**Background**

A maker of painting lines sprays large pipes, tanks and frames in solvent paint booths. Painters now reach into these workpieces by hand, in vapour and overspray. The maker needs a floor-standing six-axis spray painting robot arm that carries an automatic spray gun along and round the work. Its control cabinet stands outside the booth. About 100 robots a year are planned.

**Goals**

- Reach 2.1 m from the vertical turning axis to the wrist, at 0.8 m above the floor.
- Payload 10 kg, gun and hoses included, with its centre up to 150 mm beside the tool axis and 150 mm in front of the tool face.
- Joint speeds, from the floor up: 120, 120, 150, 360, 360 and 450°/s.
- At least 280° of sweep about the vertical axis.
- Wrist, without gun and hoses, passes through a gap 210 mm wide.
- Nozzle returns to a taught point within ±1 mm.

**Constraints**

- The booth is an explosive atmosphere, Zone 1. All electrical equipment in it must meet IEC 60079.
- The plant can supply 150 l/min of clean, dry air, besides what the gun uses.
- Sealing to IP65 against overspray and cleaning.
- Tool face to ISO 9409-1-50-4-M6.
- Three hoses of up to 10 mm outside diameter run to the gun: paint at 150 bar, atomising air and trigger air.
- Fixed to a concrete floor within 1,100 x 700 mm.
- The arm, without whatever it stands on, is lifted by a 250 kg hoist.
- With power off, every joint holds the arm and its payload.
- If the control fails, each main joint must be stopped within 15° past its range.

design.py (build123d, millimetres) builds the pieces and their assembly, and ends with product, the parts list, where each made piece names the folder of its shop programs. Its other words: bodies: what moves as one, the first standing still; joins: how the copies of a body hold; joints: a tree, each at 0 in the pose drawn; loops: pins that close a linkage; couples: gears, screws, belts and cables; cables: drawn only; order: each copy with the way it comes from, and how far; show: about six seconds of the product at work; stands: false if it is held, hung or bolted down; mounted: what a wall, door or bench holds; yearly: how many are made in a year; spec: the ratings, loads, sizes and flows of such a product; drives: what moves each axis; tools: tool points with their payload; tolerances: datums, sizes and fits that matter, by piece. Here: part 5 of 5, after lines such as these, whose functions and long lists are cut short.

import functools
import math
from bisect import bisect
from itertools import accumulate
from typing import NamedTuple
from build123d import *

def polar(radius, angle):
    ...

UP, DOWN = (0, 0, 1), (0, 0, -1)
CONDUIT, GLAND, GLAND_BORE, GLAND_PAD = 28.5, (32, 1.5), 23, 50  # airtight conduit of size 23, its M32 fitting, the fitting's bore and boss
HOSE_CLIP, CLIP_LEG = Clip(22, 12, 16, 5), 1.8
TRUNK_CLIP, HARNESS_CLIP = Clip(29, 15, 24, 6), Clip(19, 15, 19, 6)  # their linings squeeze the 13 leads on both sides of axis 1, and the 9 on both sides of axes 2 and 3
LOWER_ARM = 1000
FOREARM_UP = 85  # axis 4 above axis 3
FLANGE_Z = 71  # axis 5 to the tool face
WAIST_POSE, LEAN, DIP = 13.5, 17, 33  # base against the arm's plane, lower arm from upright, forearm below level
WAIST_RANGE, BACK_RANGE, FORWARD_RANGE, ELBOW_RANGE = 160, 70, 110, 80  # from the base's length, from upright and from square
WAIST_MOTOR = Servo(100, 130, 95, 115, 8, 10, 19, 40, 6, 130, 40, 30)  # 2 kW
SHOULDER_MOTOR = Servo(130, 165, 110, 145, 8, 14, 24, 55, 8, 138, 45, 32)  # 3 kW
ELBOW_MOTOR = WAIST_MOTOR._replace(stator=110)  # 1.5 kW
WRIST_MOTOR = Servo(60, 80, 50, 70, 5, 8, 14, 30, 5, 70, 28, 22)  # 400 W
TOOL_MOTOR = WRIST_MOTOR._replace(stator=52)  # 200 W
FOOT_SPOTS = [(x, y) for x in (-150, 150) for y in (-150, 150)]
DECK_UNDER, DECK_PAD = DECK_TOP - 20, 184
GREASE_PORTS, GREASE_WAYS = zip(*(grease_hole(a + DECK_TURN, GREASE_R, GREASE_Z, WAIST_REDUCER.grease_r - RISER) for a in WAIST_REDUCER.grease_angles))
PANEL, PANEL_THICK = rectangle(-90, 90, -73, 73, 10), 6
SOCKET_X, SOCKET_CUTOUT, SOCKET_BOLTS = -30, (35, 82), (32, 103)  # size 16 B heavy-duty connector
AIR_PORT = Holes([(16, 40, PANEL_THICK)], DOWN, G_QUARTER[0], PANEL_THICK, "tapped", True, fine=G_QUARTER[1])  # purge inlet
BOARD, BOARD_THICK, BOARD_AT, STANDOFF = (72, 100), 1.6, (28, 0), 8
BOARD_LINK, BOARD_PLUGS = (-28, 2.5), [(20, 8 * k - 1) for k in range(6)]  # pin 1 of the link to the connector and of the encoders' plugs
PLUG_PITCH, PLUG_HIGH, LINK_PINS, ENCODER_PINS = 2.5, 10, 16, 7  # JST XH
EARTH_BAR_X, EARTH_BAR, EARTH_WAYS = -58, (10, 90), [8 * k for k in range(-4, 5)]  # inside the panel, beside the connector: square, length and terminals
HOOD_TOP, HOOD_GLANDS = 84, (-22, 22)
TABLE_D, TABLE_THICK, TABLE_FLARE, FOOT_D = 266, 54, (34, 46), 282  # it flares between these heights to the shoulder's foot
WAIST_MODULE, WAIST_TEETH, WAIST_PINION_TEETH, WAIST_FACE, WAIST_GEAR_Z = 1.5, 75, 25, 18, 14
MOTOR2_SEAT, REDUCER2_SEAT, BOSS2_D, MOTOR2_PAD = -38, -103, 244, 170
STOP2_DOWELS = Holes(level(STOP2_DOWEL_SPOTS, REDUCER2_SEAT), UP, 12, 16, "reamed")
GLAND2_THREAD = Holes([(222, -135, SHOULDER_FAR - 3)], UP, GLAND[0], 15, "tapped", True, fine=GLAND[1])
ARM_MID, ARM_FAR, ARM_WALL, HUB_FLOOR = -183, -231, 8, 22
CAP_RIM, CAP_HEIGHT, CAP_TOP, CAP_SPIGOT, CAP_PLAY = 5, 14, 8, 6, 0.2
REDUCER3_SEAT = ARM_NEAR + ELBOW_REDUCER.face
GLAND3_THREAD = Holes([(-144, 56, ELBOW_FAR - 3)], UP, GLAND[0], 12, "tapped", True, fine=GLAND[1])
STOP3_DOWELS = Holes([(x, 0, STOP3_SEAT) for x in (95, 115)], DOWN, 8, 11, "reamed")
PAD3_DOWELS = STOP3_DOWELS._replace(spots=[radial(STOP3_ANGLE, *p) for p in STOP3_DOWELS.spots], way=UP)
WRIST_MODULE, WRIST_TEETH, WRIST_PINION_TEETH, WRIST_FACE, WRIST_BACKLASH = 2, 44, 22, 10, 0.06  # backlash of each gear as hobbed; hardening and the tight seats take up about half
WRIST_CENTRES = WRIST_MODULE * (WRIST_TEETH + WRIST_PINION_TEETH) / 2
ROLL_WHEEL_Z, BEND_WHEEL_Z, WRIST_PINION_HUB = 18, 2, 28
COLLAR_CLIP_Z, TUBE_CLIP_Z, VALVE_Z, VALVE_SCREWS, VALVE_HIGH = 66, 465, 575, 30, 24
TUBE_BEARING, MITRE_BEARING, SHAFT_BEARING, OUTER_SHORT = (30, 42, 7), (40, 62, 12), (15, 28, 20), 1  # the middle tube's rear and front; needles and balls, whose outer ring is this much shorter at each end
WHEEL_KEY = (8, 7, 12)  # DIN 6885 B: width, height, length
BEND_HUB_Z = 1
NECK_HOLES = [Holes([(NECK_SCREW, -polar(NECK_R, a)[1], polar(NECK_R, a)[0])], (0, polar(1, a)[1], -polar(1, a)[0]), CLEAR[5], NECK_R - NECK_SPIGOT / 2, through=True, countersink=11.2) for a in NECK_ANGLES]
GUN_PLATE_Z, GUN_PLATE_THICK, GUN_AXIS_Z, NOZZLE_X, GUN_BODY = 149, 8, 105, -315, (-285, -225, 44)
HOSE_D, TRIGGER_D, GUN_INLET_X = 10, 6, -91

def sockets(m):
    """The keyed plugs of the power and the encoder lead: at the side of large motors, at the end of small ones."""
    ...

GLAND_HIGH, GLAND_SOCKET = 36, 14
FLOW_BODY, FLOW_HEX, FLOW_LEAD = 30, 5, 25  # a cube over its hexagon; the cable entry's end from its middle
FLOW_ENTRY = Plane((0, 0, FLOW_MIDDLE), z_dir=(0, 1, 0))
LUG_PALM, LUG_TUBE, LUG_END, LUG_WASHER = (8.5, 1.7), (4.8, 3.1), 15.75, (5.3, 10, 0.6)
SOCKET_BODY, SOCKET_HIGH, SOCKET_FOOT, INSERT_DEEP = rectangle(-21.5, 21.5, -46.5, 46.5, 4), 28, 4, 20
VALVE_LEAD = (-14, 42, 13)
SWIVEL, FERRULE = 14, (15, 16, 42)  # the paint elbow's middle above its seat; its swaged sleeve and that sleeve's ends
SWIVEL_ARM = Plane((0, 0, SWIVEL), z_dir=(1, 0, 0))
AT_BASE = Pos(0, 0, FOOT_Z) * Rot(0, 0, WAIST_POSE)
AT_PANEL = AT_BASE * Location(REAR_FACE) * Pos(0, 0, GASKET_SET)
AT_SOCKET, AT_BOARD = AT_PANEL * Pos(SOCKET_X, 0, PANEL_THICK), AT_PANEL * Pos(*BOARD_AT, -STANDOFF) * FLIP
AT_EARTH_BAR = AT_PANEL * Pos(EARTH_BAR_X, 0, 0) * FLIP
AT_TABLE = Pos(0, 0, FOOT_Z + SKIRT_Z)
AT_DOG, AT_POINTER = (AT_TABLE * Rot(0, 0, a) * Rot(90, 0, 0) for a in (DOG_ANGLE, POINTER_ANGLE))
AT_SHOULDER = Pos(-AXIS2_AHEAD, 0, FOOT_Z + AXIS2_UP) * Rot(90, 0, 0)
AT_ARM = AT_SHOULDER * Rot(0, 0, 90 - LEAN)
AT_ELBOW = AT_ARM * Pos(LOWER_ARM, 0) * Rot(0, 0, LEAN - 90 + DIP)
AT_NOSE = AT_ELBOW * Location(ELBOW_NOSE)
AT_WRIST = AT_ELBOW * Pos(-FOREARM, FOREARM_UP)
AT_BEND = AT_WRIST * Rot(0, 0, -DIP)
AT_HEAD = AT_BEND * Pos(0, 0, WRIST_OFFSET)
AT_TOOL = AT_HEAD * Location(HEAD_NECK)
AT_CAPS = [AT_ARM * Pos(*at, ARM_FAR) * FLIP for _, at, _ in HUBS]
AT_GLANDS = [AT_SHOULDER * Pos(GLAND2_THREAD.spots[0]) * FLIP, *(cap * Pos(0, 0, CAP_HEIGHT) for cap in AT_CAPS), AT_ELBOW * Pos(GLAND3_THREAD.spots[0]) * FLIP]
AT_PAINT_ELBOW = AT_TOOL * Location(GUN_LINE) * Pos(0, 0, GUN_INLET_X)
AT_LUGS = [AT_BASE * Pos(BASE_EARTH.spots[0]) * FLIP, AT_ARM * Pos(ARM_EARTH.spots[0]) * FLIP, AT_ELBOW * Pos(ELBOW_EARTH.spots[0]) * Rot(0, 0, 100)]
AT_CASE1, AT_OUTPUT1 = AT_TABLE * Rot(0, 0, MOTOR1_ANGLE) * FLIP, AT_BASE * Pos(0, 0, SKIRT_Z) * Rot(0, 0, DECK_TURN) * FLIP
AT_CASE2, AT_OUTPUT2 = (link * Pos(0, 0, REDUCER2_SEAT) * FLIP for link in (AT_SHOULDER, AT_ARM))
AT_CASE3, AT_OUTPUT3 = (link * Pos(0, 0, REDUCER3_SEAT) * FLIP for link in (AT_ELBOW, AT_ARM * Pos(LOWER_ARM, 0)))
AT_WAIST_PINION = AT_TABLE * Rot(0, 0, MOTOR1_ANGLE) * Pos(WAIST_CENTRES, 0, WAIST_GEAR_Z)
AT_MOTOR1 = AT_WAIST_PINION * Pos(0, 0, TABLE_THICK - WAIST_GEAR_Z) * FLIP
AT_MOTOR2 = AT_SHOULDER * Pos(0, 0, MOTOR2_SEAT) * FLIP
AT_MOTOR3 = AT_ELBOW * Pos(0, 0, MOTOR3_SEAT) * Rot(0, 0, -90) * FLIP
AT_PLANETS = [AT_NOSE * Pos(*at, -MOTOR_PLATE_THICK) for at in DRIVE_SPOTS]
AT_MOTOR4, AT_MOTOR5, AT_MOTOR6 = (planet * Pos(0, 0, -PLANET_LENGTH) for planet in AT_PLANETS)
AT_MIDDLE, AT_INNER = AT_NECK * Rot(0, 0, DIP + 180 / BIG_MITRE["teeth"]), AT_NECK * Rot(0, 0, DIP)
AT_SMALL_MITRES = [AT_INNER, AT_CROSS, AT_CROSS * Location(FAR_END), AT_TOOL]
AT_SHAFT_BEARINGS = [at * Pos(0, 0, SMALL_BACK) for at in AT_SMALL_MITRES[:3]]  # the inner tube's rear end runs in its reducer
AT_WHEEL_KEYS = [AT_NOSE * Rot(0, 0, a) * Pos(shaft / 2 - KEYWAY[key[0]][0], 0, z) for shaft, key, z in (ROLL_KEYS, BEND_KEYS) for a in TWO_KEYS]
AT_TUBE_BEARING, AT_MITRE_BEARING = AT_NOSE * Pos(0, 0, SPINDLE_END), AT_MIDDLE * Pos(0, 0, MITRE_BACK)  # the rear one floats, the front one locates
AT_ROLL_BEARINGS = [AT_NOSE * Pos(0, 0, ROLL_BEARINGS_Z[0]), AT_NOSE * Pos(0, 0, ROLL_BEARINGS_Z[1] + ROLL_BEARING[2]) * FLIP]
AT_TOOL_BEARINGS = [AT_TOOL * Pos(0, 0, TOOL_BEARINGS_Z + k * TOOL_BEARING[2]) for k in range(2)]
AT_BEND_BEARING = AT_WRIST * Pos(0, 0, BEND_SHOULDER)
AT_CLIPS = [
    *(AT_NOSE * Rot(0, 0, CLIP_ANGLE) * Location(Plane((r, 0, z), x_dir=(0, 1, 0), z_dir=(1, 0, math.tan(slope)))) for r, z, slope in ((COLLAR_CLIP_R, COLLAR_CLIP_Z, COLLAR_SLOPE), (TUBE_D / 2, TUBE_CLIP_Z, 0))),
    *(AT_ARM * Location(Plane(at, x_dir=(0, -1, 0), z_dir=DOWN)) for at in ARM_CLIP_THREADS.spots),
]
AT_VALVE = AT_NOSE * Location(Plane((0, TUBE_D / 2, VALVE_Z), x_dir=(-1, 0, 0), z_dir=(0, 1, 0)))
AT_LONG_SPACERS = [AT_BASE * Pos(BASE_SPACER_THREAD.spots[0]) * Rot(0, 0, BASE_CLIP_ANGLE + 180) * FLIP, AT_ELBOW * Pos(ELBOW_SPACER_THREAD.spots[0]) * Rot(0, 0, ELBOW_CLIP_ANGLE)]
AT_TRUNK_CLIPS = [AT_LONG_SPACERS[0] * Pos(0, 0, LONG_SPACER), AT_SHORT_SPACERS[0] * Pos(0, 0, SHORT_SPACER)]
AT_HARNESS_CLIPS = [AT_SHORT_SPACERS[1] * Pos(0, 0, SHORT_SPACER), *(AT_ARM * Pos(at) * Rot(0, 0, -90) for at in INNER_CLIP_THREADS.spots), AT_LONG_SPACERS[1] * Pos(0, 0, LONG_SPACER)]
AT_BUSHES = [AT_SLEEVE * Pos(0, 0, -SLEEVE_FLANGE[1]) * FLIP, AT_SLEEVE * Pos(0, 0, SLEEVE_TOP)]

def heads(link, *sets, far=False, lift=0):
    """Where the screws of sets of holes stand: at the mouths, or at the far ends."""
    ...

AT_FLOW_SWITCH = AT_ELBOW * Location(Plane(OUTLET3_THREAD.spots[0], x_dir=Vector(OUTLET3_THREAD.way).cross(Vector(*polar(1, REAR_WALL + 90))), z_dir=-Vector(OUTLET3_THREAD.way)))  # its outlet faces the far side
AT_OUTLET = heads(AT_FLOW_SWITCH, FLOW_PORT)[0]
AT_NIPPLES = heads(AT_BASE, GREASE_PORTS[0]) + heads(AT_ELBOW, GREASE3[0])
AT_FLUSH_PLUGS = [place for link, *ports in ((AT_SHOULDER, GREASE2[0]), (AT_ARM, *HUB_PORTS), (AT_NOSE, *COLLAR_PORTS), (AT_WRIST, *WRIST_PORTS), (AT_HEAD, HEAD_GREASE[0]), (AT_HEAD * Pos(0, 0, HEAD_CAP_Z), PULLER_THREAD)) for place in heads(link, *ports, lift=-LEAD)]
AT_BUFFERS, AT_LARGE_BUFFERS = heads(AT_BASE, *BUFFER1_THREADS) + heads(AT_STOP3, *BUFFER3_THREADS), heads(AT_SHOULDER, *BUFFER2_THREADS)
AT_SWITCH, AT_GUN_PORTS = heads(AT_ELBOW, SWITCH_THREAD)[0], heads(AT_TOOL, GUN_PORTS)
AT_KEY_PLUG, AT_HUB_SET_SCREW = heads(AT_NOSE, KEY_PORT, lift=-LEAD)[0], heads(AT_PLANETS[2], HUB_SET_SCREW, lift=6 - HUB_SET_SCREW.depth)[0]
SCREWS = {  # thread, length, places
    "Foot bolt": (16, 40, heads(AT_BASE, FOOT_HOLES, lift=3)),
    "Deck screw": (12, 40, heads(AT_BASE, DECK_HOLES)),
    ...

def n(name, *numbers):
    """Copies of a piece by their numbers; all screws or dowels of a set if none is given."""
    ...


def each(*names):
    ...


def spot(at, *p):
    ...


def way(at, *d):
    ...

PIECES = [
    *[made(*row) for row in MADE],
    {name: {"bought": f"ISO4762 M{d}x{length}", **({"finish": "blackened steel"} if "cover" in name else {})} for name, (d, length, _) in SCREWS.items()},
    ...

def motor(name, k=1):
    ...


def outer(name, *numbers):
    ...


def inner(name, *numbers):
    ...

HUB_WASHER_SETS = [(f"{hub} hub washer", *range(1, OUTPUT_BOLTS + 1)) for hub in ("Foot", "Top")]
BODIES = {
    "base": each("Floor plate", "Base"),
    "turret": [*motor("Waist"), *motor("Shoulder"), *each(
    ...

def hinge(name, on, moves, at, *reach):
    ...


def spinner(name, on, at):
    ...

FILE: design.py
JOINTS = [
    hinge("waist", "base", "turret", AT_TABLE, WAIST_POSE - WAIST_RANGE, WAIST_POSE + WAIST_RANGE),
    hinge("shoulder", "turret", "lower arm", AT_SHOULDER * Pos(0, 0, REDUCER2_SEAT), LEAN - BACK_RANGE, LEAN + FORWARD_RANGE),
    hinge("elbow", "lower arm", "elbow", AT_ELBOW * Pos(0, 0, REDUCER3_SEAT), -LEAN - DIP - ELBOW_RANGE, -LEAN - DIP + ELBOW_RANGE),
    hinge("roll", "elbow", "forearm", AT_ROLL_BEARINGS[0], -180, 180),
    hinge("bend", "forearm", "head", AT_BEND_BEARING, DIP - 90 - 120, DIP - 90 + 120),
    hinge("tool", "head", "flange", AT_TOOL_BEARINGS[1], -360, 360),
    spinner("centre gear", "turret", AT_TABLE), spinner("waist rotor", "turret", AT_WAIST_PINION),
    spinner("shoulder rotor", "turret", AT_MOTOR2), spinner("elbow rotor", "elbow", AT_MOTOR3),
    spinner("roll pinion", "elbow", AT_PLANETS[0]), spinner("roll rotor", "elbow", AT_MOTOR4),
    spinner("middle tube", "forearm", AT_MITRE_BEARING), spinner("bend wheel", "elbow", AT_NOSE * Pos(0, 0, BEND_WHEEL_Z)), spinner("bend pinion", "elbow", AT_PLANETS[1]), spinner("bend rotor", "elbow", AT_MOTOR5),
    spinner("cross shaft", "head", AT_SHAFT_BEARINGS[2]), spinner("inner tube", "middle tube", AT_SHAFT_BEARINGS[0]), spinner("tool rotor", "elbow", AT_MOTOR6),
]


def geared(follows, drive, ratio, follower, driver, unit=False):
    return {"follows": follows, "drive": drive, "ratio": ratio, "between": each(follower, driver), **({"unit": True} if unit else {})}


WAIST_SPURS, WRIST_SPURS = WAIST_TEETH / WAIST_PINION_TEETH, WRIST_TEETH / WRIST_PINION_TEETH
COUPLES = [
    geared("centre gear", "waist", -50, "Waist reducer centre gear", "Waist reducer output", True), geared("waist rotor", "centre gear", -WAIST_SPURS, "Waist pinion", "Waist reducer centre gear"),
    geared("shoulder rotor", "shoulder", -150, "Shoulder reducer input", "Shoulder reducer output", True), geared("elbow rotor", "elbow", 120, "Elbow reducer input", "Elbow reducer output", True),
    geared("roll pinion", "roll", -WRIST_SPURS, "Roll pinion", "Roll wheel"), geared("roll rotor", "roll pinion", 25, "Planetary input", "Planetary output", True),
    geared("middle tube", "bend", -1, "Large mitre gear", ("Large mitre gear", 2)), geared("bend pinion", "bend wheel", -WRIST_SPURS, "Bend pinion", "Bend wheel"), geared("bend rotor", "bend pinion", 25, ("Planetary input", 2), ("Planetary output", 2), True),
    geared("cross shaft", "tool", -1, ("Small mitre gear", 3), ("Small mitre gear", 4)), geared("inner tube", "cross shaft", 1, "Small mitre gear", ("Small mitre gear", 2)), geared("tool rotor", "inner tube", -40, "Tool planetary input", "Tool planetary output", True),  # the tool motor also turns 40 to 1 with roll and with bend
]
KEYED = [{"between": ["middle tube", "bend wheel"], "at": spot(AT_NOSE, TUBE_BEARING[0] / 2, 0, BEND_HUB_Z + WHEEL_KEY[2] / 2), "axis": way(AT_NOSE)}]


OVERLOAD = {"Waist": 2.5, "Shoulder": 2.5, "Elbow": 2.5, "Wrist": 1.8, "Tool": 1.8}  # the drives' current limits; the wrist's are set to what its gears' teeth bear


def drive(joint, name, k, rated, speed, **more):
    return {"joint": joint, "by": each((f"{name} motor stator", k), (f"{name} motor rotor", k)), "rated": rated, "peak": OVERLOAD[name] * rated, "speed": speed, "brake": True, **more}


def joined(kind, *pairs):
    return [[*each(a, b), kind] for a, b in pairs]


# Pressed rings sit on k5 shafts and in N7 bores, with retaining compound where no ring or cap backs them; most seats are drawn at their nominal size
JOINS = [
    *joined("weld", ("Column", "Floor plate"), ("Top plate", "Column"), ("Roll spindle", "Forearm tube"), ("Forearm end", "Forearm tube")),
    *joined("weld", ("Middle tube stub", "Middle tube"), ("Middle tube end", "Middle tube"), *[(("Inner tube end", k), "Inner tube") for k in (1, 2)]),
    *joined("press", ("Waist seal", "Base"), ("Sleeve seal", "Turntable"), ("Roll seal", "Collar"), ("Bend seal", "Bearing retainer"), ("Tool seal", "Flange cap"), ("Head cap", "Wrist head"), ("Roll seal ring", "Roll spindle"), ("Bend seal ring", "Wrist head")),
    *joined("press", ("Turntable dowel", "Turntable"), ("Turntable diamond pin", "Turntable"), ("Plate dowel", "Collar"), ("Plate diamond pin", "Collar"), ("Bracket dowel", "Tool flange"), (("Wrist dowel", 1), "Bend shaft"), (("Wrist dowel", 2), "Tool spindle"), *[(("Output dowel", k), f"{name} reducer output") for k, name in enumerate(("Waist", "Shoulder", "Elbow"), 1)]),
    *joined("press", *[((piece, k), seat_in) for piece, seat_in in (("Foot dowel", "Top plate"), ("Shoulder stop dowel", "Shoulder"), ("Elbow stop dowel", "Elbow housing")) for k in (1, 2)]),
    *joined("press", *[((piece, k), seat_in) for piece, seat_in in (("Arm plug", "Lower arm"), ("Sleeve bush", "Cable sleeve"), ("Roll bearing outer ring", "Collar"), ("Tool bearing inner ring", "Tool spindle"), ("Tool bearing outer ring", "Wrist head")) for k in (1, 2)]),
    *joined("press", ("Mitre bearing outer ring", "Forearm end"), ("Mitre bearing inner ring", "Middle tube end"), ("Tube bearing inner ring", "Middle tube stub"), ("Bend bearing inner ring", "Bend shaft")),
    *joined("press", *[(("Shaft bearing inner ring", k), shaft) for k, shaft in enumerate((("Inner tube end", 2), "Cross shaft", "Cross shaft"), 1)]),
    *joined("press", *[(("Shaft bearing outer ring", k), bore) for k, bore in enumerate(("Middle tube end", "Bend shaft", "Bend shaft"), 1)]),
    *joined("press", *[(("Small mitre gear", k), shaft) for k, shaft in enumerate((("Inner tube end", 2), "Cross shaft", "Cross shaft", "Tool spindle"), 1)]),
    *joined("press", ("Large mitre gear", "Middle tube end"), (("Large mitre gear", 2), "Bend shaft"), ("Roll wheel", "Roll spindle"), ("Roll pinion", "Planetary output"), ("Bend pinion", ("Planetary output", 2))),  # put on warm
    *joined("press", *[(("Wheel key", k), "Roll spindle" if k < 3 else "Middle tube stub") for k in range(1, 5)]),  # tight keyways, P9
]


def put(what, at=Location(), travel=60, side=UP):
    """A step that brings copies from a side of a frame."""
    return {"put": what if isinstance(what, list) else [what] if str(what).startswith("@") else each(what), "from": way(at, *side), "travel": travel}


def drive_in(*names, only=None):
    """Steps that drive the screws of sets, those that point one way together."""
    steps = {}
    for name in names:
        _, length, places = SCREWS[name]
        for k, place in enumerate(places, 1):
            if not only or k in only:
                steps.setdefault((name, *way(place)), put([], place, length + 10))["put"] += n(name, k)
    return list(steps.values())


def group(name, first, *steps):
    return {"group": name, "steps": [{"put": first if isinstance(first, list) else each(first)}, *steps]}


def keys_in(name, places, k):
    """Steps for the k-th pair of keys."""
    return [{"put": n(name, j), "path": [way(places[j - 1], 6, 0, 0), way(places[j - 1], 0, 0, -60)]} for j in (2 * k - 1, 2 * k)]


def one_by_one(name, places, *numbers, travel=40):
    """Steps that bring copies in, each along its own axis."""
    return [put((name, k), places[k - 1], travel) for k in numbers]

def flush_plugs(*numbers):
    return one_by_one("Flush plug", AT_FLUSH_PLUGS, *numbers, travel=20)


def whole_motor(name, k=1):
    return motor(name, k) + n(f"{name} motor rotor", k)


def whole_bearing(name, k=1):
    return outer(name, k) + inner(name, k)


def reducer_group(name, inside, at, k):
    return group(f"{name} reducer", each(f"{name} reducer case", f"{name} reducer output", f"{name} reducer {inside}"), put(f"{name} O-ring", at, 60, DOWN), put(("Output dowel", k), at))


def mitre_on(k):
    at = AT_SMALL_MITRES[k - 1]
    return [*(put((name, k), at, 70, DOWN) for name in ("Small shim", "Small mitre gear", "Mitre washer")), *drive_in("Mitre screw", only=[k])]


def large_mitre_on(k, at):
    return [put((name, k), at, 60, DOWN) for name in ("Large shim", "Large mitre gear")]


def planet_on(name, k, motor_name, place):
    at, screws_here = AT_PLANETS[place], range(4 * place + 1, 4 * place + 5)
    return [put(each(*[(f"{name} {part}", k) for part in ("case", "input", "output")]), at, 60, DOWN), *drive_in("Planetary screw", only=screws_here), put(whole_motor(motor_name, k), at, 60, DOWN), *drive_in("Wrist motor screw", only=screws_here)]


X_SIDE, Y_SIDE, X_BACK = (1, 0, 0), (0, 1, 0), (-1, 0, 0)
ON_THE_STAND = [  # the robot is built on a stand that leaves its base open below, where the harness is clipped
    group("waist motor", whole_motor("Waist"), put("Waist pinion", AT_MOTOR1), put("Waist pinion set screw", AT_WAIST_PINION, 60, Y_SIDE)),
    reducer_group("Waist", "centre gear", AT_CASE1, 1),
    group("turret", "Turntable", put("Sleeve seal", side=DOWN), put("Turntable dowel"), put("Turntable diamond pin"), put("Stop dog", AT_DOG, 60, X_SIDE), *drive_in("Dog screw"), put("@waist motor"), *drive_in("Waist motor screw"), put("@Waist reducer", side=DOWN), *drive_in("Turntable screw"),
          put("Shoulder", travel=230), *drive_in("Shoulder foot screw"), put("Zero pointer", AT_POINTER, 60, X_SIDE), *drive_in("Pointer screw")),
    group("panel", "Connector panel", put(("Standoff", 1, 2, 3, 4), AT_BOARD), put("Encoder board", AT_BOARD), *drive_in("Board screw"), put("Earth bar", AT_EARTH_BAR), *drive_in("Earth bar screw"), put("Purge inlet", AT_PANEL), put(each("Connector socket", "Connector hood"), AT_PANEL), *drive_in("Socket screw")),
    group("base", "Base", put("Waist seal"), *one_by_one("Buffer", AT_BUFFERS, 1, 2), put("@turret", travel=100), *drive_in("Deck screw"), put("Cable sleeve", travel=320, side=DOWN), *drive_in("Sleeve screw"),
          put("Sleeve bush", AT_BUSHES[0], 180), {"put": n("Sleeve bush", 2), "path": [[0, 0, 250], way(AT_SHOULDER, 0, 0, 200)]}, put("Long spacer", AT_LONG_SPACERS[0]), put("Earth lug", AT_LUGS[0]), put("Earth lock washer", AT_LUGS[0]), *drive_in("Earth screw", only=[1]),
          put("Grease nipple", AT_NIPPLES[0]), put("Grease plug", heads(AT_BASE, GREASE_PORTS[1])[0]), put("Panel gasket", AT_PANEL), put("@panel", AT_PANEL), *drive_in("Panel screw")),
    {"put": ["@base"]},
    reducer_group("Shoulder", "input", AT_CASE2, 2), put("@Shoulder reducer", AT_CASE2, 80), *drive_in("Shoulder reducer screw"),
    put(whole_motor("Shoulder"), AT_SHOULDER, 260), *drive_in("Shoulder motor screw"), put("Conduit fitting", AT_GLANDS[0]), put(("Short spacer", 1, 2), AT_SHOULDER, 220), *flush_plugs(1),
    group("shoulder stop", "Shoulder stop", *one_by_one("Large buffer", AT_LARGE_BUFFERS, 1, 2)), put("Shoulder stop dowel", AT_CASE2), put("@shoulder stop", AT_CASE2), *drive_in("Shoulder stop screw"),
    put("Lower arm", AT_ARM, 120, DOWN), put(HUB_WASHER_SETS[0], AT_ARM, 100, DOWN), *drive_in("Foot hub screw"), put(("Earth lug", 2), AT_LUGS[1], 100), put(("Earth lock washer", 2), AT_LUGS[1], 100), *drive_in("Earth screw", only=[2]), *flush_plugs(2, 3),

    group("bend shaft", "Bend shaft", put(("Wrist dowel", 1), AT_BEND), put(whole_bearing("Bend"), AT_BEND), *large_mitre_on(2, AT_BEND), put("Cross shaft", AT_BEND, 100),
          put(whole_bearing("Shaft", 2), AT_BEND, 40, DOWN), put(whole_bearing("Shaft", 3), AT_BEND, 40), *mitre_on(2)),
    group("tool spindle", "Tool spindle", put(("Wrist dowel", 2), AT_TOOL), put(whole_bearing("Tool"), AT_TOOL), put(whole_bearing("Tool", 2), AT_TOOL), *mitre_on(4)),
    group("tool flange", "Tool flange", put("Bracket dowel", AT_TOOL)),  # pressed on the bench, so that no force goes through the tool bearings
    group("head", "Wrist head", put("Bend seal ring", AT_HEAD, 30, DOWN), *flush_plugs(8)),
    group("wrist", "Wrist housing", *flush_plugs(6, 7), put("@bend shaft", AT_WRIST, 80), put("Bearing retainer", AT_WRIST), *drive_in("Retainer screw"), put("Bend seal", AT_WRIST), put("@head", AT_WRIST), *drive_in("Head screw"), *mitre_on(3),
          put("@tool spindle", AT_TOOL), put(each("Inner ring shim", "Outer ring shim"), AT_TOOL), put("Flange cap", AT_TOOL), *drive_in("Flange cap screw"), put("Tool seal", AT_TOOL), put("@tool flange", AT_TOOL), *drive_in("Tool flange screw"), put("Head cap", AT_HEAD), *flush_plugs(9)),
    group("collar", "Collar", put(whole_bearing("Roll", 2), AT_NOSE), put("Roll seal", AT_NOSE), put("Plate dowel", AT_NOSE, 30, DOWN), put("Plate diamond pin", AT_NOSE, 30, DOWN), *flush_plugs(4, 5)),
    group("middle tube", "Middle tube", put("Middle tube stub", AT_NOSE, 40, DOWN), put("Middle tube end", AT_NOSE, 40)),
    group("inner tube", "Inner tube", put("Inner tube end", AT_NOSE, 40, DOWN), put(("Inner tube end", 2), AT_NOSE, 40)),
    group("wrist drives", "Motor plate", *planet_on("Tool planetary", 1, "Tool", 2), *planet_on("Planetary", 1, "Wrist", 0), *planet_on("Planetary", 2, "Wrist", 1), put(each("Roll pinion", "Bend pinion"), AT_NOSE)),
    group("forearm", "Forearm tube", put("Roll spindle", AT_NOSE, 40, DOWN), put("Forearm end", AT_NOSE, 40), put("Roll seal ring", AT_NOSE, 100, DOWN), put("@collar", AT_NOSE, 120, DOWN), put("Roll spacer", AT_NOSE, 90, DOWN), put(whole_bearing("Roll"), AT_NOSE, 60, DOWN),
          *keys_in("Wheel key", AT_WHEEL_KEYS, 1), put("Roll wheel", AT_NOSE, 60, DOWN), put("Roll nut", AT_NOSE, 60, DOWN), put(("Nut lock screw", 1, 2), AT_NOSE, 20, DOWN),
          put("@middle tube", AT_NOSE, 800), put(whole_bearing("Mitre"), AT_NOSE), put(whole_bearing("Tube"), AT_NOSE, 60, DOWN), *keys_in("Wheel key", AT_WHEEL_KEYS, 2), put("Bend wheel", AT_NOSE, 60, DOWN), *large_mitre_on(1, AT_MIDDLE),
          put("@inner tube", AT_NOSE, 830), put(whole_bearing("Shaft"), AT_NOSE), *mitre_on(1), put("@wrist drives", AT_NOSE, 60, DOWN), *drive_in("Motor plate screw"), put("Hub set screw", AT_HUB_SET_SCREW), put("Key port plug", AT_KEY_PLUG, 20)),
    reducer_group("Elbow", "input", AT_CASE3, 3),
    group("elbow", "Elbow housing", put("@Elbow reducer", AT_CASE3, 80), *drive_in("Elbow reducer screw"), put(whole_motor("Elbow"), AT_ELBOW, 220), *drive_in("Elbow motor screw"), put(("Conduit fitting", 4), AT_GLANDS[3]), put("Flow switch", AT_FLOW_SWITCH), put("Purge outlet", AT_OUTLET), put("Pressure switch", AT_SWITCH),
          put(("Earth lug", 3), AT_ELBOW, 220), put(("Earth lock washer", 3), AT_ELBOW, 220), *drive_in("Earth screw", only=[3]), put(("Long spacer", 2), AT_ELBOW, 220),
          put(("Grease nipple", 2), AT_NIPPLES[1]), put("Elbow stop dowel", AT_CASE3), put("Elbow stop", AT_CASE3), *drive_in("Elbow stop screw"), *one_by_one("Buffer", AT_BUFFERS, 3, 4, travel=20)),
    put("@elbow", AT_ARM), put(HUB_WASHER_SETS[1], AT_ARM, 100, DOWN), *drive_in("Top hub screw"), put("@forearm", AT_NOSE, 240), *drive_in("Collar screw"),
    put("@wrist", AT_NOSE, 130), *[put(("Neck screw", k), place, 30) for k, place in enumerate(heads(AT_WRIST, *NECK_HOLES), 1)],
    *[step for k, (name, at) in enumerate(zip(("Foot cap", "Top cap"), AT_CAPS), 2) for step in (group(name, name, put(f"{name} O-ring", at, 30, DOWN), put(("Conduit fitting", k), at)), put(f"@{name}", at))], *drive_in("Hub cap screw"),
    *one_by_one("Trunk clip", AT_TRUNK_CLIPS, 1, 2, travel=180), *one_by_one("Harness clip", AT_HARNESS_CLIPS, 1, 2, 3, 4, travel=180), *drive_in("Harness clip screw"), put(("Arm plug", 1, 2), AT_ARM, 30),
    put("Shoulder gasket", AT_SHOULDER), put("Shoulder cover", AT_SHOULDER), *drive_in("Shoulder cover screw"), put("Elbow gasket", AT_ELBOW), put("Elbow cover", AT_ELBOW), *drive_in("Elbow cover screw"),
    *[put(("Hose clip", k), at) for k, at in enumerate(AT_CLIPS, 1)], *drive_in("Collar clip screw", "Tube clip screw", "Arm clip screw"), put("Trigger valve", AT_VALVE), *drive_in("Valve screw"),
    put("Gun bracket", AT_TOOL), *drive_in("Bracket screw"), put("Gun plate", AT_TOOL), *drive_in("Gun plate screw", only=[3, 4]),
    group("gun", "Spray gun", *(put(name, AT_TOOL, 30, X_SIDE) for name in ("Air fitting", "Trigger fitting", "Gun filter", "Paint elbow"))), put("@gun", AT_TOOL, 80, DOWN), *drive_in("Gun plate screw", only=[1, 2]),
]
ORDER = [
    *[step for step in ON_THE_STAND if "group" in step], {"group": "robot", "steps": [step for step in ON_THE_STAND if "group" not in step]},
    {"put": each("Floor plate")}, put("Column"), put("Top plate"), put("Foot dowel"),
    put("@robot"), *[{"put": n(name, k), "path": [[0, 0, 50], way(AT_BASE, 0, 2 * y, 0)]} for name in ("Foot washer", "Foot bolt") for k, (_, y) in enumerate(FOOT_SPOTS, 1)],
]


def trail(*legs):
    """Stations (body, place, heading) of a cable from legs (body, frame, points); a point is x, y, z and, where it must run straight, a heading."""
    marks = [(name, Vector(spot(at, *p[:3])), Vector(way(at, *p[3])).normalized() if len(p) > 3 else None) for name, at, *points in legs for p in points]
    chords = [(b[1] - a[1]).normalized() for a, b in zip(marks, marks[1:])] or [marks[0][2]]
    return [(name, place, heading or (u + v).normalized()) for (name, place, heading), u, v in zip(marks, chords[:1] + chords, chords + chords[-1:])]


def beside(stations, gap, angle):
    """The same way, a gap to one side of it."""
    before, moved = stations[0][2], []
    side = (Vector(0, 1, 0) - before * before.Y).normalized()
    for name, place, heading in stations:
        side, before = side - (before + heading) * (side.dot(heading) / (1 + before.dot(heading))), heading
        x, y = polar(gap, angle)
        moved.append((name, place + side * x + heading.cross(side) * y, heading))
    return moved


def cable(d, finish, stations):
    return {"d": d, "finish": finish, "through": [[name, [round(v, 2) for v in place], [round(v, 4) for v in heading]] for name, place, heading in stations]}


def plugged(name, at, m, k):
    """The last leg of a motor's power (0) or encoder (1) lead."""
    return name, at * Location(sockets(m)[k]), (0, 0, 2, DOWN), (0, 0, 0, DOWN)


def through(clip, way=1):
    """A straight run through a clip, along its y or against it."""
    return [(-clip.reach, way * y, clip.rise, (0, way, 0)) for y in (-clip.wide, clip.wide)]


INSERT_Z, MODULES = PANEL_THICK - INSERT_DEEP, (-22, -7.5, 7.5, 22)  # the back of the connector's insert, on the panel; its three power modules and its signal module
GLAND2, GLAND3 = GLAND2_THREAD.spots[0], GLAND3_THREAD.spots[0]
BUNDLE = 7  # the thin leads lie this far from the thick one in their middle


def from_connector(axis):
    """The first leg of a motor's power lead; each module takes one large and one small motor."""
    return trail(("base", AT_PANEL, *((SOCKET_X - (10 if axis <= 3 else 1), MODULES[(axis - 1) % 3], INSERT_Z - out, DOWN) for out in (0, 10))))


def from_board(axis):
    """The first leg of an encoder's lead."""
    x, y = BOARD_PLUGS[axis - 1]
    return trail(("base", AT_BOARD, *((x - PLUG_PITCH * (ENCODER_PINS - 1) / 2, y, BOARD_THICK + PLUG_HIGH + out, UP) for out in (0, 10))))


def from_earth_bar(k):
    return trail(("base", AT_EARTH_BAR, *((0, EARTH_WAYS[k], EARTH_BAR[0] + out, UP) for out in (0, 10))))


def bow(start, end, z):
    """Half a circle from one place to another, which bulges from the level z toward -z."""
    middle, half = (Vector(*start) + Vector(*end)) / 2, (Vector(*end) - Vector(*start)) / 2
    return [(*(middle - half * c + Vector(0, 0, z - half.length * s)), tuple(half.normalized() * s + Vector(0, 0, -c))) for c, s in (polar(1, a) for a in range(0, 181, 45))]


# The conduits end on the axes 2 and 3, in fittings that swivel; the leads twist inside them
CAP_FACE, LOOP_Z = ARM_FAR - CAP_HEIGHT, -295
SHOULDER_LOOP = trail(("turret", AT_SHOULDER, (*GLAND2[:2], GLAND2[2] - GLAND_SOCKET, DOWN), (*GLAND2[:2], -200, DOWN), *bow(GLAND2[:2], (0, 0), LOOP_Z)), ("lower arm", AT_ARM, (0, 0, CAP_FACE - GLAND_SOCKET, UP)))
ELBOW_LOOP = trail(("lower arm", AT_ARM, (LOWER_ARM, 0, CAP_FACE - GLAND_SOCKET, DOWN)), ("elbow", AT_ELBOW, *bow((0, 0), (-180, 70), LOOP_Z), (*GLAND3[:2], GLAND3[2] - GLAND_HIGH, UP), (*GLAND3[:2], GLAND3[2] - GLAND_SOCKET, UP)))
TRUNK = trail(  # all 13 leads: a slack loop, which lets the panel come off, then from clip to clip up the hollow axis 1
    ("base", AT_BASE, (130, -25, 70, (-1, -0.3, -0.4)), (55, -85, 32), (-30, -98, 30), (-90, -45, 58)), ("base", AT_TRUNK_CLIPS[0], *through(TRUNK_CLIP, -1)),
    ("base", AT_BASE, (-38, 76, 82, (1, 0, 0.1)), (7, 44, 96, (0.3, -1, 0.4)), (0, 0, DECK_UNDER - 10, UP)),
    ("turret", AT_TABLE, (0, 0, TABLE_THICK + 10, UP)), ("turret", AT_TRUNK_CLIPS[1], *through(TRUNK_CLIP)),
)
TRUNK_TURN = 135  # the leads that go on up the arm lie on this side of the trunk
IN_TRUNK = [beside(TRUNK, gap, TRUNK_TURN + 180 + angle) for gap, angle in ((10, 28), (11.5, 72), (10, -28), (11.5, -72))]
TO_THE_HUB = [
    *beside(TRUNK, 5, TRUNK_TURN), *trail(("turret", AT_SHOULDER, (180, 87, -6, X_SIDE)), ("turret", AT_HARNESS_CLIPS[0], *through(HARNESS_CLIP))),
    *trail(("turret", AT_SHOULDER, (GLAND2[0], GLAND2[1] + 30, -20, (0, -1, 0)), (*GLAND2[:2], -50, DOWN))),
    *SHOULDER_LOOP, *trail(("lower arm", AT_ARM, (0, 0, ARM_FAR - 2, UP))),
]
HARNESS = [
    *TO_THE_HUB, *trail(("lower arm", AT_ARM, (46, 0, ARM_MID - 4, X_SIDE)), *(("lower arm", clip, *through(HARNESS_CLIP)) for clip in AT_HARNESS_CLIPS[1:3]), ("lower arm", AT_ARM, (LOWER_ARM - 46, 0, ARM_MID - 4, X_SIDE), (LOWER_ARM, 0, ARM_FAR - 2, DOWN))),
    *ELBOW_LOOP, *trail(("elbow", AT_ELBOW, (*GLAND3[:2], -57, UP)), ("elbow", AT_HARNESS_CLIPS[3], *through(HARNESS_CLIP))),
]
RISING = trail(("elbow", AT_ELBOW, (-78, -2, 2, UP)))  # behind the last clip, where the leads part
EARTH, LUG_MOUTH = "#9db52a rubber", (LUG_END, 0, LUG_TUBE[0] / 2)
WRIST_DRIVES = (5, AT_MOTOR5, WRIST_MOTOR, WRIST_CENTRES), (6, AT_MOTOR6, TOOL_MOTOR, 0), (4, AT_MOTOR4, WRIST_MOTOR, -WRIST_CENTRES)
STARTS = (from_connector, "orange rubber"), (from_board, "green rubber")


def wrist_lead(row, at, m, z, k):
    """Its loop under the elbow's cover reaches 200 out of the front window: it is plugged there, in the open, and drawn back as the forearm goes in."""
    y, top, behind, turn = FOREARM_UP + 11 * (2 * k - 1), 106 + 7 * row, 46 + 2 * row, z + 19 + 2 * row
    loop = [(-150 + 6 * row, 40 - 6 * k, 76, (-0.4, 0.5, 1)), (-122, y, top - 2, (1, 0.3, 0.2)), (-76, y, top, X_SIDE), (22, y, top, X_SIDE), *((behind, y, high, DOWN) for high in ((88, turn) if row else (turn,)))]
    return beside(HARNESS + RISING, BUNDLE, 45 * (1 + 2 * row + k)) + trail(("elbow", AT_ELBOW, *loop), plugged("elbow", at, m, k))


LEADS = [  # power and brake, then encoder
    cable(9, "orange rubber", from_connector(1) + IN_TRUNK[0] + trail(("turret", AT_SHOULDER, (120, 88, 52, (-0.3, 0, 1)), (102, 50, 113), (100, 10, 112)), plugged("turret", AT_MOTOR1, WAIST_MOTOR, 0))),
    cable(6, "green rubber", from_board(1) + IN_TRUNK[1] + trail(("turret", AT_SHOULDER, (136, 88, 55, UP), (122, 45, 108), (118, -2, 122)), plugged("turret", AT_MOTOR1, WAIST_MOTOR, 1))),
    cable(9, "orange rubber", from_connector(2) + IN_TRUNK[2] + trail(("turret", AT_SHOULDER, (105, 88, 45, (-0.3, 0, 1)), (86, 25, 100), (82, -70, 125), (30, -125, 145)), plugged("turret", AT_MOTOR2, SHOULDER_MOTOR, 0))),
    cable(6, "green rubber", from_board(2) + IN_TRUNK[3] + trail(("turret", AT_SHOULDER, (97, 80, 35, (-0.3, 0, 1)), (76, 25, 88), (74, -60, 130), (50, -100, 152)), plugged("turret", AT_MOTOR2, SHOULDER_MOTOR, 1))),
    *[cable(d, finish, start(3) + way_in + trail(("elbow", AT_ELBOW, (-85, 10 * s, 75, UP)), plugged("elbow", AT_MOTOR3, ELBOW_MOTOR, k))) for k, ((start, finish), (d, s, way_in)) in enumerate(zip(STARTS, ((7, 1, HARNESS + RISING), (5, -1, beside(HARNESS + RISING, BUNDLE, 0)))))],
    *[cable(5, finish, start(axis) + wrist_lead(row, at, m, z, k)) for row, (axis, at, m, z) in enumerate(WRIST_DRIVES) for k, (start, finish) in enumerate(STARTS)],
    cable(4, EARTH, from_earth_bar(2) + trail(("base", AT_BASE, (195, -45, 126), (170, 50, 118), (110, 68, 70), (55, 55, 50), (62, 22, 85), (108, 2, 128)), ("base", AT_LUGS[0], (LUG_END + 4, 0, LUG_MOUTH[2], X_BACK), (*LUG_MOUTH, X_BACK)))),
    cable(4, EARTH, from_earth_bar(3) + beside(TO_THE_HUB, BUNDLE, 315) + trail(("lower arm", AT_ARM, (38, 24, ARM_MID - 4, (0.3, 0.7, 0.7))), ("lower arm", AT_LUGS[1], (*LUG_MOUTH, X_BACK)))),
    cable(4, EARTH, trail(("lower arm", AT_LUGS[1], (*LUG_MOUTH, X_SIDE)), ("lower arm", AT_ARM, (52, 26, ARM_MID), (130, 20, ARM_MID, X_SIDE))) + beside(HARNESS, BUNDLE, 315)[len(TO_THE_HUB) + 1:] + trail(("elbow", AT_ELBOW, (-80, 20, -44, (0.3, 0.6, -0.7)), (-96, 50, -78, DOWN)), ("elbow", AT_LUGS[2], (*LUG_MOUTH, X_BACK)))),
    cable(4, EARTH, trail(("base", AT_PANEL, (EARTH_BAR_X, -EARTH_WAYS[-1], -EARTH_BAR[0], DOWN), *bow((EARTH_BAR_X, -EARTH_WAYS[-1]), (SOCKET_X, -38), INSERT_Z)))),  # to the connector's earth contact
    cable(7, "green rubber", trail(("base", AT_PANEL, *bow((BOARD_AT[0] + BOARD_LINK[0], BOARD_AT[1] - BOARD_LINK[1] - PLUG_PITCH * (LINK_PINS - 1) / 2), (SOCKET_X + 10, MODULES[3]), -STANDOFF - BOARD_THICK - PLUG_HIGH), (SOCKET_X + 10, MODULES[3], INSERT_Z, UP)))),  # from the board to the signal module
]
HOOD_END = HOOD_TOP - PANEL_THICK + 26
SUPPLY = [  # to the cabinet
    cable(17, "black rubber", trail(("base", AT_SOCKET, (0, HOOD_GLANDS[1], HOOD_END, UP), (0, -15, 200), (0, -150, 290), (0, -330, 330), (0, -382, 450, UP)))),
    cable(17, "black rubber", trail(("base", AT_SOCKET, (0, HOOD_GLANDS[0], HOOD_END, UP), (0, -55, 185), (0, -170, 265), (0, -335, 305), (-25, -382, 450, UP)))),
    cable(8, "black rubber", trail(("base", AT_PANEL, (*AIR_PORT.spots[0][:2], PANEL_THICK + 10, UP), (*AIR_PORT.spots[0][:2], PANEL_THICK + 24, UP), (16, 5, 150), (16, -120, 250), (16, -335, 262), (16, -382, 420, UP)))),
]
THROUGH_CLIP, UP_THE_ARM = through(HOSE_CLIP), through(HOSE_CLIP, -1)
HOSE_WAY = trail(
    ("base", Location(), (420, 900, 12), (230, 560, 40), (40, 420, 380)),
    ("turret", Location(), (-70, 340, 800)),
    *[("lower arm", clip, *UP_THE_ARM) for clip in AT_CLIPS[2:]],
    ("lower arm", AT_ARM, (880, -45, -330)),
    ("elbow", AT_ELBOW, (45, 70, -290), (10, 135, -150), (-35, 164, -55), (-100, 170, -8), (-190, 166, 0)),
    ("elbow", AT_CLIPS[0], *THROUGH_CLIP),
    ("forearm", AT_NOSE, (0, 55, 200), (0, 52, 340)),
    ("forearm", AT_CLIPS[1], *THROUGH_CLIP),
    ("forearm", AT_NOSE, (0, 80, 560), (6, 86, 635), (40, 80, 700)),
    ("head", AT_HEAD, (39, 69, 30), (11, 15, 56), (-17, -52, 54)),
    ("flange", AT_TOOL, (-52, 44, 112), (-72, 38, 134), (-105, 36, 139)),
)
PAINT_HOSE, AIR_HOSE, TRIGGER_HOSE = (beside(HOSE_WAY, 5.8, a) for a in (90, 210, 330))
UNDER_ELBOW, PAST_CLIP = len(HOSE_WAY) - 20, len(HOSE_WAY) - 9  # the stations up to the top of the lower arm, and up to the clip on the forearm
INTO_FITTING = (0, 0, 32, DOWN), (0, 0, 6, DOWN)
SLACK = [(-88 - 7 * k, -31 * c, 101 + 37 * s, (-4.5, 31 * -s, -37 * c)) for k, (s, c) in enumerate(polar(1, a) for a in range(0, 361, 90))]  # a turn of the trigger tube round the filter
HOSES = [
    cable(HOSE_D, "#5c5e66 rubber", PAINT_HOSE[:-4] + trail(("flange", AT_TOOL, (-20, 72, 48), (-58, 78, 94, (-0.8, -0.4, 0.6))), ("flange", AT_PAINT_ELBOW * Location(SWIVEL_ARM), (0, 0, FERRULE[2], DOWN), (0, 0, FERRULE[1] + 4, DOWN)))),  # paint
    cable(HOSE_D, "#5c5e66 rubber", AIR_HOSE + trail(("flange", AT_GUN_PORTS[0], *INTO_FITTING))),  # atomising air
    cable(HOSE_D, "#5c5e66 rubber", TRIGGER_HOSE[:PAST_CLIP] + trail(("forearm", AT_VALVE, (0, -30, 10, Y_SIDE), (0, -22, 10, Y_SIDE)))),  # trigger air, to the valve
    cable(TRIGGER_D, "black rubber", trail(("forearm", AT_VALVE, (0, 4, VALVE_HIGH, (0, 1, 0.7)), (0, 8, VALVE_HIGH + 3, (0, 1, 0.7)))) + TRIGGER_HOSE[PAST_CLIP + 1:-2] + trail(("flange", AT_TOOL, *SLACK), ("flange", AT_GUN_PORTS[1], *INTO_FITTING))),  # and on to the gun
    cable(4, "black rubber", beside(HOSE_WAY, 8.7, 270)[:PAST_CLIP] + trail(("forearm", AT_VALVE, (-20, -30, 24, Y_SIDE), (-32, 24, 16), (*VALVE_LEAD, X_SIDE)))),  # the valve's coil
    cable(4, "#3c6eb4 rubber", beside(HOSE_WAY, 8.7, 30)[:UNDER_ELBOW] + trail(("elbow", AT_ELBOW, (10, 95, -320), (-100, 120, -255)), ("elbow", AT_SWITCH, (0, 0, 66, DOWN), (0, 0, 50, DOWN)))),  # the pressure switch
    cable(4, "#3c6eb4 rubber", beside(HOSE_WAY, 8.7, 150)[:UNDER_ELBOW + 1] + trail(("elbow", AT_ELBOW, (45, 128, -165)), ("elbow", AT_FLOW_SWITCH * Location(FLOW_ENTRY), (0, 0, FLOW_LEAD + 3, DOWN), (0, 0, FLOW_LEAD, DOWN)))),  # the flow switch
]

# Supply, from the cabinet through the base's connector:
#   220 V three-phase from one drive for each motor: axis 1 10 A, axis 2 14 A, axis 3 8 A, axes 4 and 5 2.8 A, axis 6 1.6 A; peaks of 25, 35 and 20 A on the nine 40 A contacts, 5 A at most on nine of the twelve 10 A ones. Orange leads
#   the cabinet holds the breaker and the drives' overload trips; each winding's thermistor is wired to its encoder, which reports it to the drive's temperature trip
#   the earth core of each lead bonds its motor and the housing it is bolted to; these six, the base's wire and that of lower arm and elbow end on the earth bar, which is wired to the connector's earth; the paint hose is conductive
#   24 V 4 A for the six brakes, in the same leads, one output of each drive, on 12 signal contacts; the stop button cuts the drives' contactor and this rail
#   5 V 1.2 A for the six encoders on 4 signal contacts and their data on 12, so 28 of the 36 are taken; one link brings these to the encoder board
#   the board gives each green lead its 5 V, its data pair and its screen's bond to the panel; two pins of each plug stay free, since the encoders keep their turn counts without a battery
#   24 V 0.1 A for the trigger valve, from the cabinet's gun output, beside the hoses
#   8 V 8 mA each for the pressure switch and the flow switch, from Ex ia barriers in the cabinet, by blue leads beside the hoses
#   each lead, PUR-jacketed for a twist of 360 degrees a metre, is threaded from its motor's end, and its contacts are clipped in last; then six clips are closed, one on each side of axes 1, 2 and 3
#   between its clips the harness twists 160 degrees in 580 at axis 1, 110 in 1230 at axis 2 and 80 in 860 at axis 3
# Purge air, 120 l/min and 50 mbar at most from the cabinet, enters at the panel and passes base, sleeve, shoulder, first conduit, lower arm, second conduit and elbow, one after the other
#   all of it leaves the elbow through the flow switch and the outlet, which holds 20 mbar; the conduits lose 12. Both switches are on the last room, and so prove all of them
#   the cabinet must find both switches open before it gives air. It gives 220 V, 24 V and 5 V only after 4 minutes above 90 l/min and 10 mbar, 7.5 changes of the 48 l, and cuts all three when either opens, so a choked outlet stops the robot
# The hoses slide in their clips; while they are on, the controller keeps the wrist within their slack
CABLES = [*(cable(CONDUIT, "black rubber", loop) for loop in (SHOULDER_LOOP, ELBOW_LOOP)), *LEADS, *SUPPLY, *HOSES]

AXES = ("waist", "shoulder", "elbow", "roll", "bend", "tool")
SHOW = [
    (-25, 15, -20, 0, 5, 25, 1.0),
    (25, 15, -20, 0, 5, -25, 1.2),
    (25, 20, -50, 0, 30, -25, 0.7),
    (-25, 20, -50, 0, 30, 25, 1.2),
    (-15, 10, -85, 80, -20, 60, 1.1),
    (0, 0, 0, 0, 0, 0, 1.2),
]

DOWEL_POSITION = 0.02  # of the holes for the stops' dowels, which are both round because they share the blow
DOWELLED = {"Shoulder": STOP2_DOWELS, "Shoulder stop": STOP2_DOWELS._replace(way=DOWN), "Elbow housing": PAD3_DOWELS, "Elbow stop": STOP3_DOWELS}
TOLERANCES = {name: {"features": [{"at": [round(v, 3) for v in Vector(p) + Vector(h.way) * h.depth / 2], "size": "H7", "position": DOWEL_POSITION} for p in h.spots]} for name, h in DOWELLED.items()}

product = {
    "name": "Six-axis spray painting robot",
    "yearly": 100,
    "pieces": {name: entry for some in PIECES for name, entry in some.items()},
    "bodies": BODIES,
    "joins": JOINS,
    "joints": JOINTS,
    "tolerances": TOLERANCES,
    "couples": COUPLES,
    "loops": KEYED,
    "drives": [drive("waist", "Waist", 1, 750, 120), drive("shoulder", "Shoulder", 1, 1150, 120), drive("elbow", "Elbow", 1, 450, 150),
               drive("roll", "Wrist", 1, 50, 360), drive("bend", "Wrist", 2, 50, 360, **{"with": "roll"}), drive("tool", "Tool", 1, 20, 450, **{"with": "bend"})],
    "tools": [{"on": "Tool flange-1", "at": spot(AT_TOOL, 0, 0, FLANGE_Z), "payload_kg": 10}],
    "cables": CABLES,
    "order": ORDER,
    "show": [{"move": dict(zip(AXES, pose)), "seconds": seconds} for *pose, seconds in SHOW],
    "stands": False,
    "mounted": ["Floor plate-1"],
    "spec": {"grams": 355000,  # an estimate: 192 kg of arm and 163 kg of pedestal
             "loads": [{"on": "Tool flange-1", "newtons": 100, "way": [0, 0, -1]}],  # the payload
             "mates": [["Tool flange-1", "PCD 50"]],
             "flows": [{"of": "paint", "bar": 150, "in": spot(AT_PAINT_ELBOW, FERRULE[1], 0, SWIVEL), "out": spot(AT_TOOL, NOZZLE_X + 3, 0, GUN_AXIS_Z), "bore": 2}]},
}
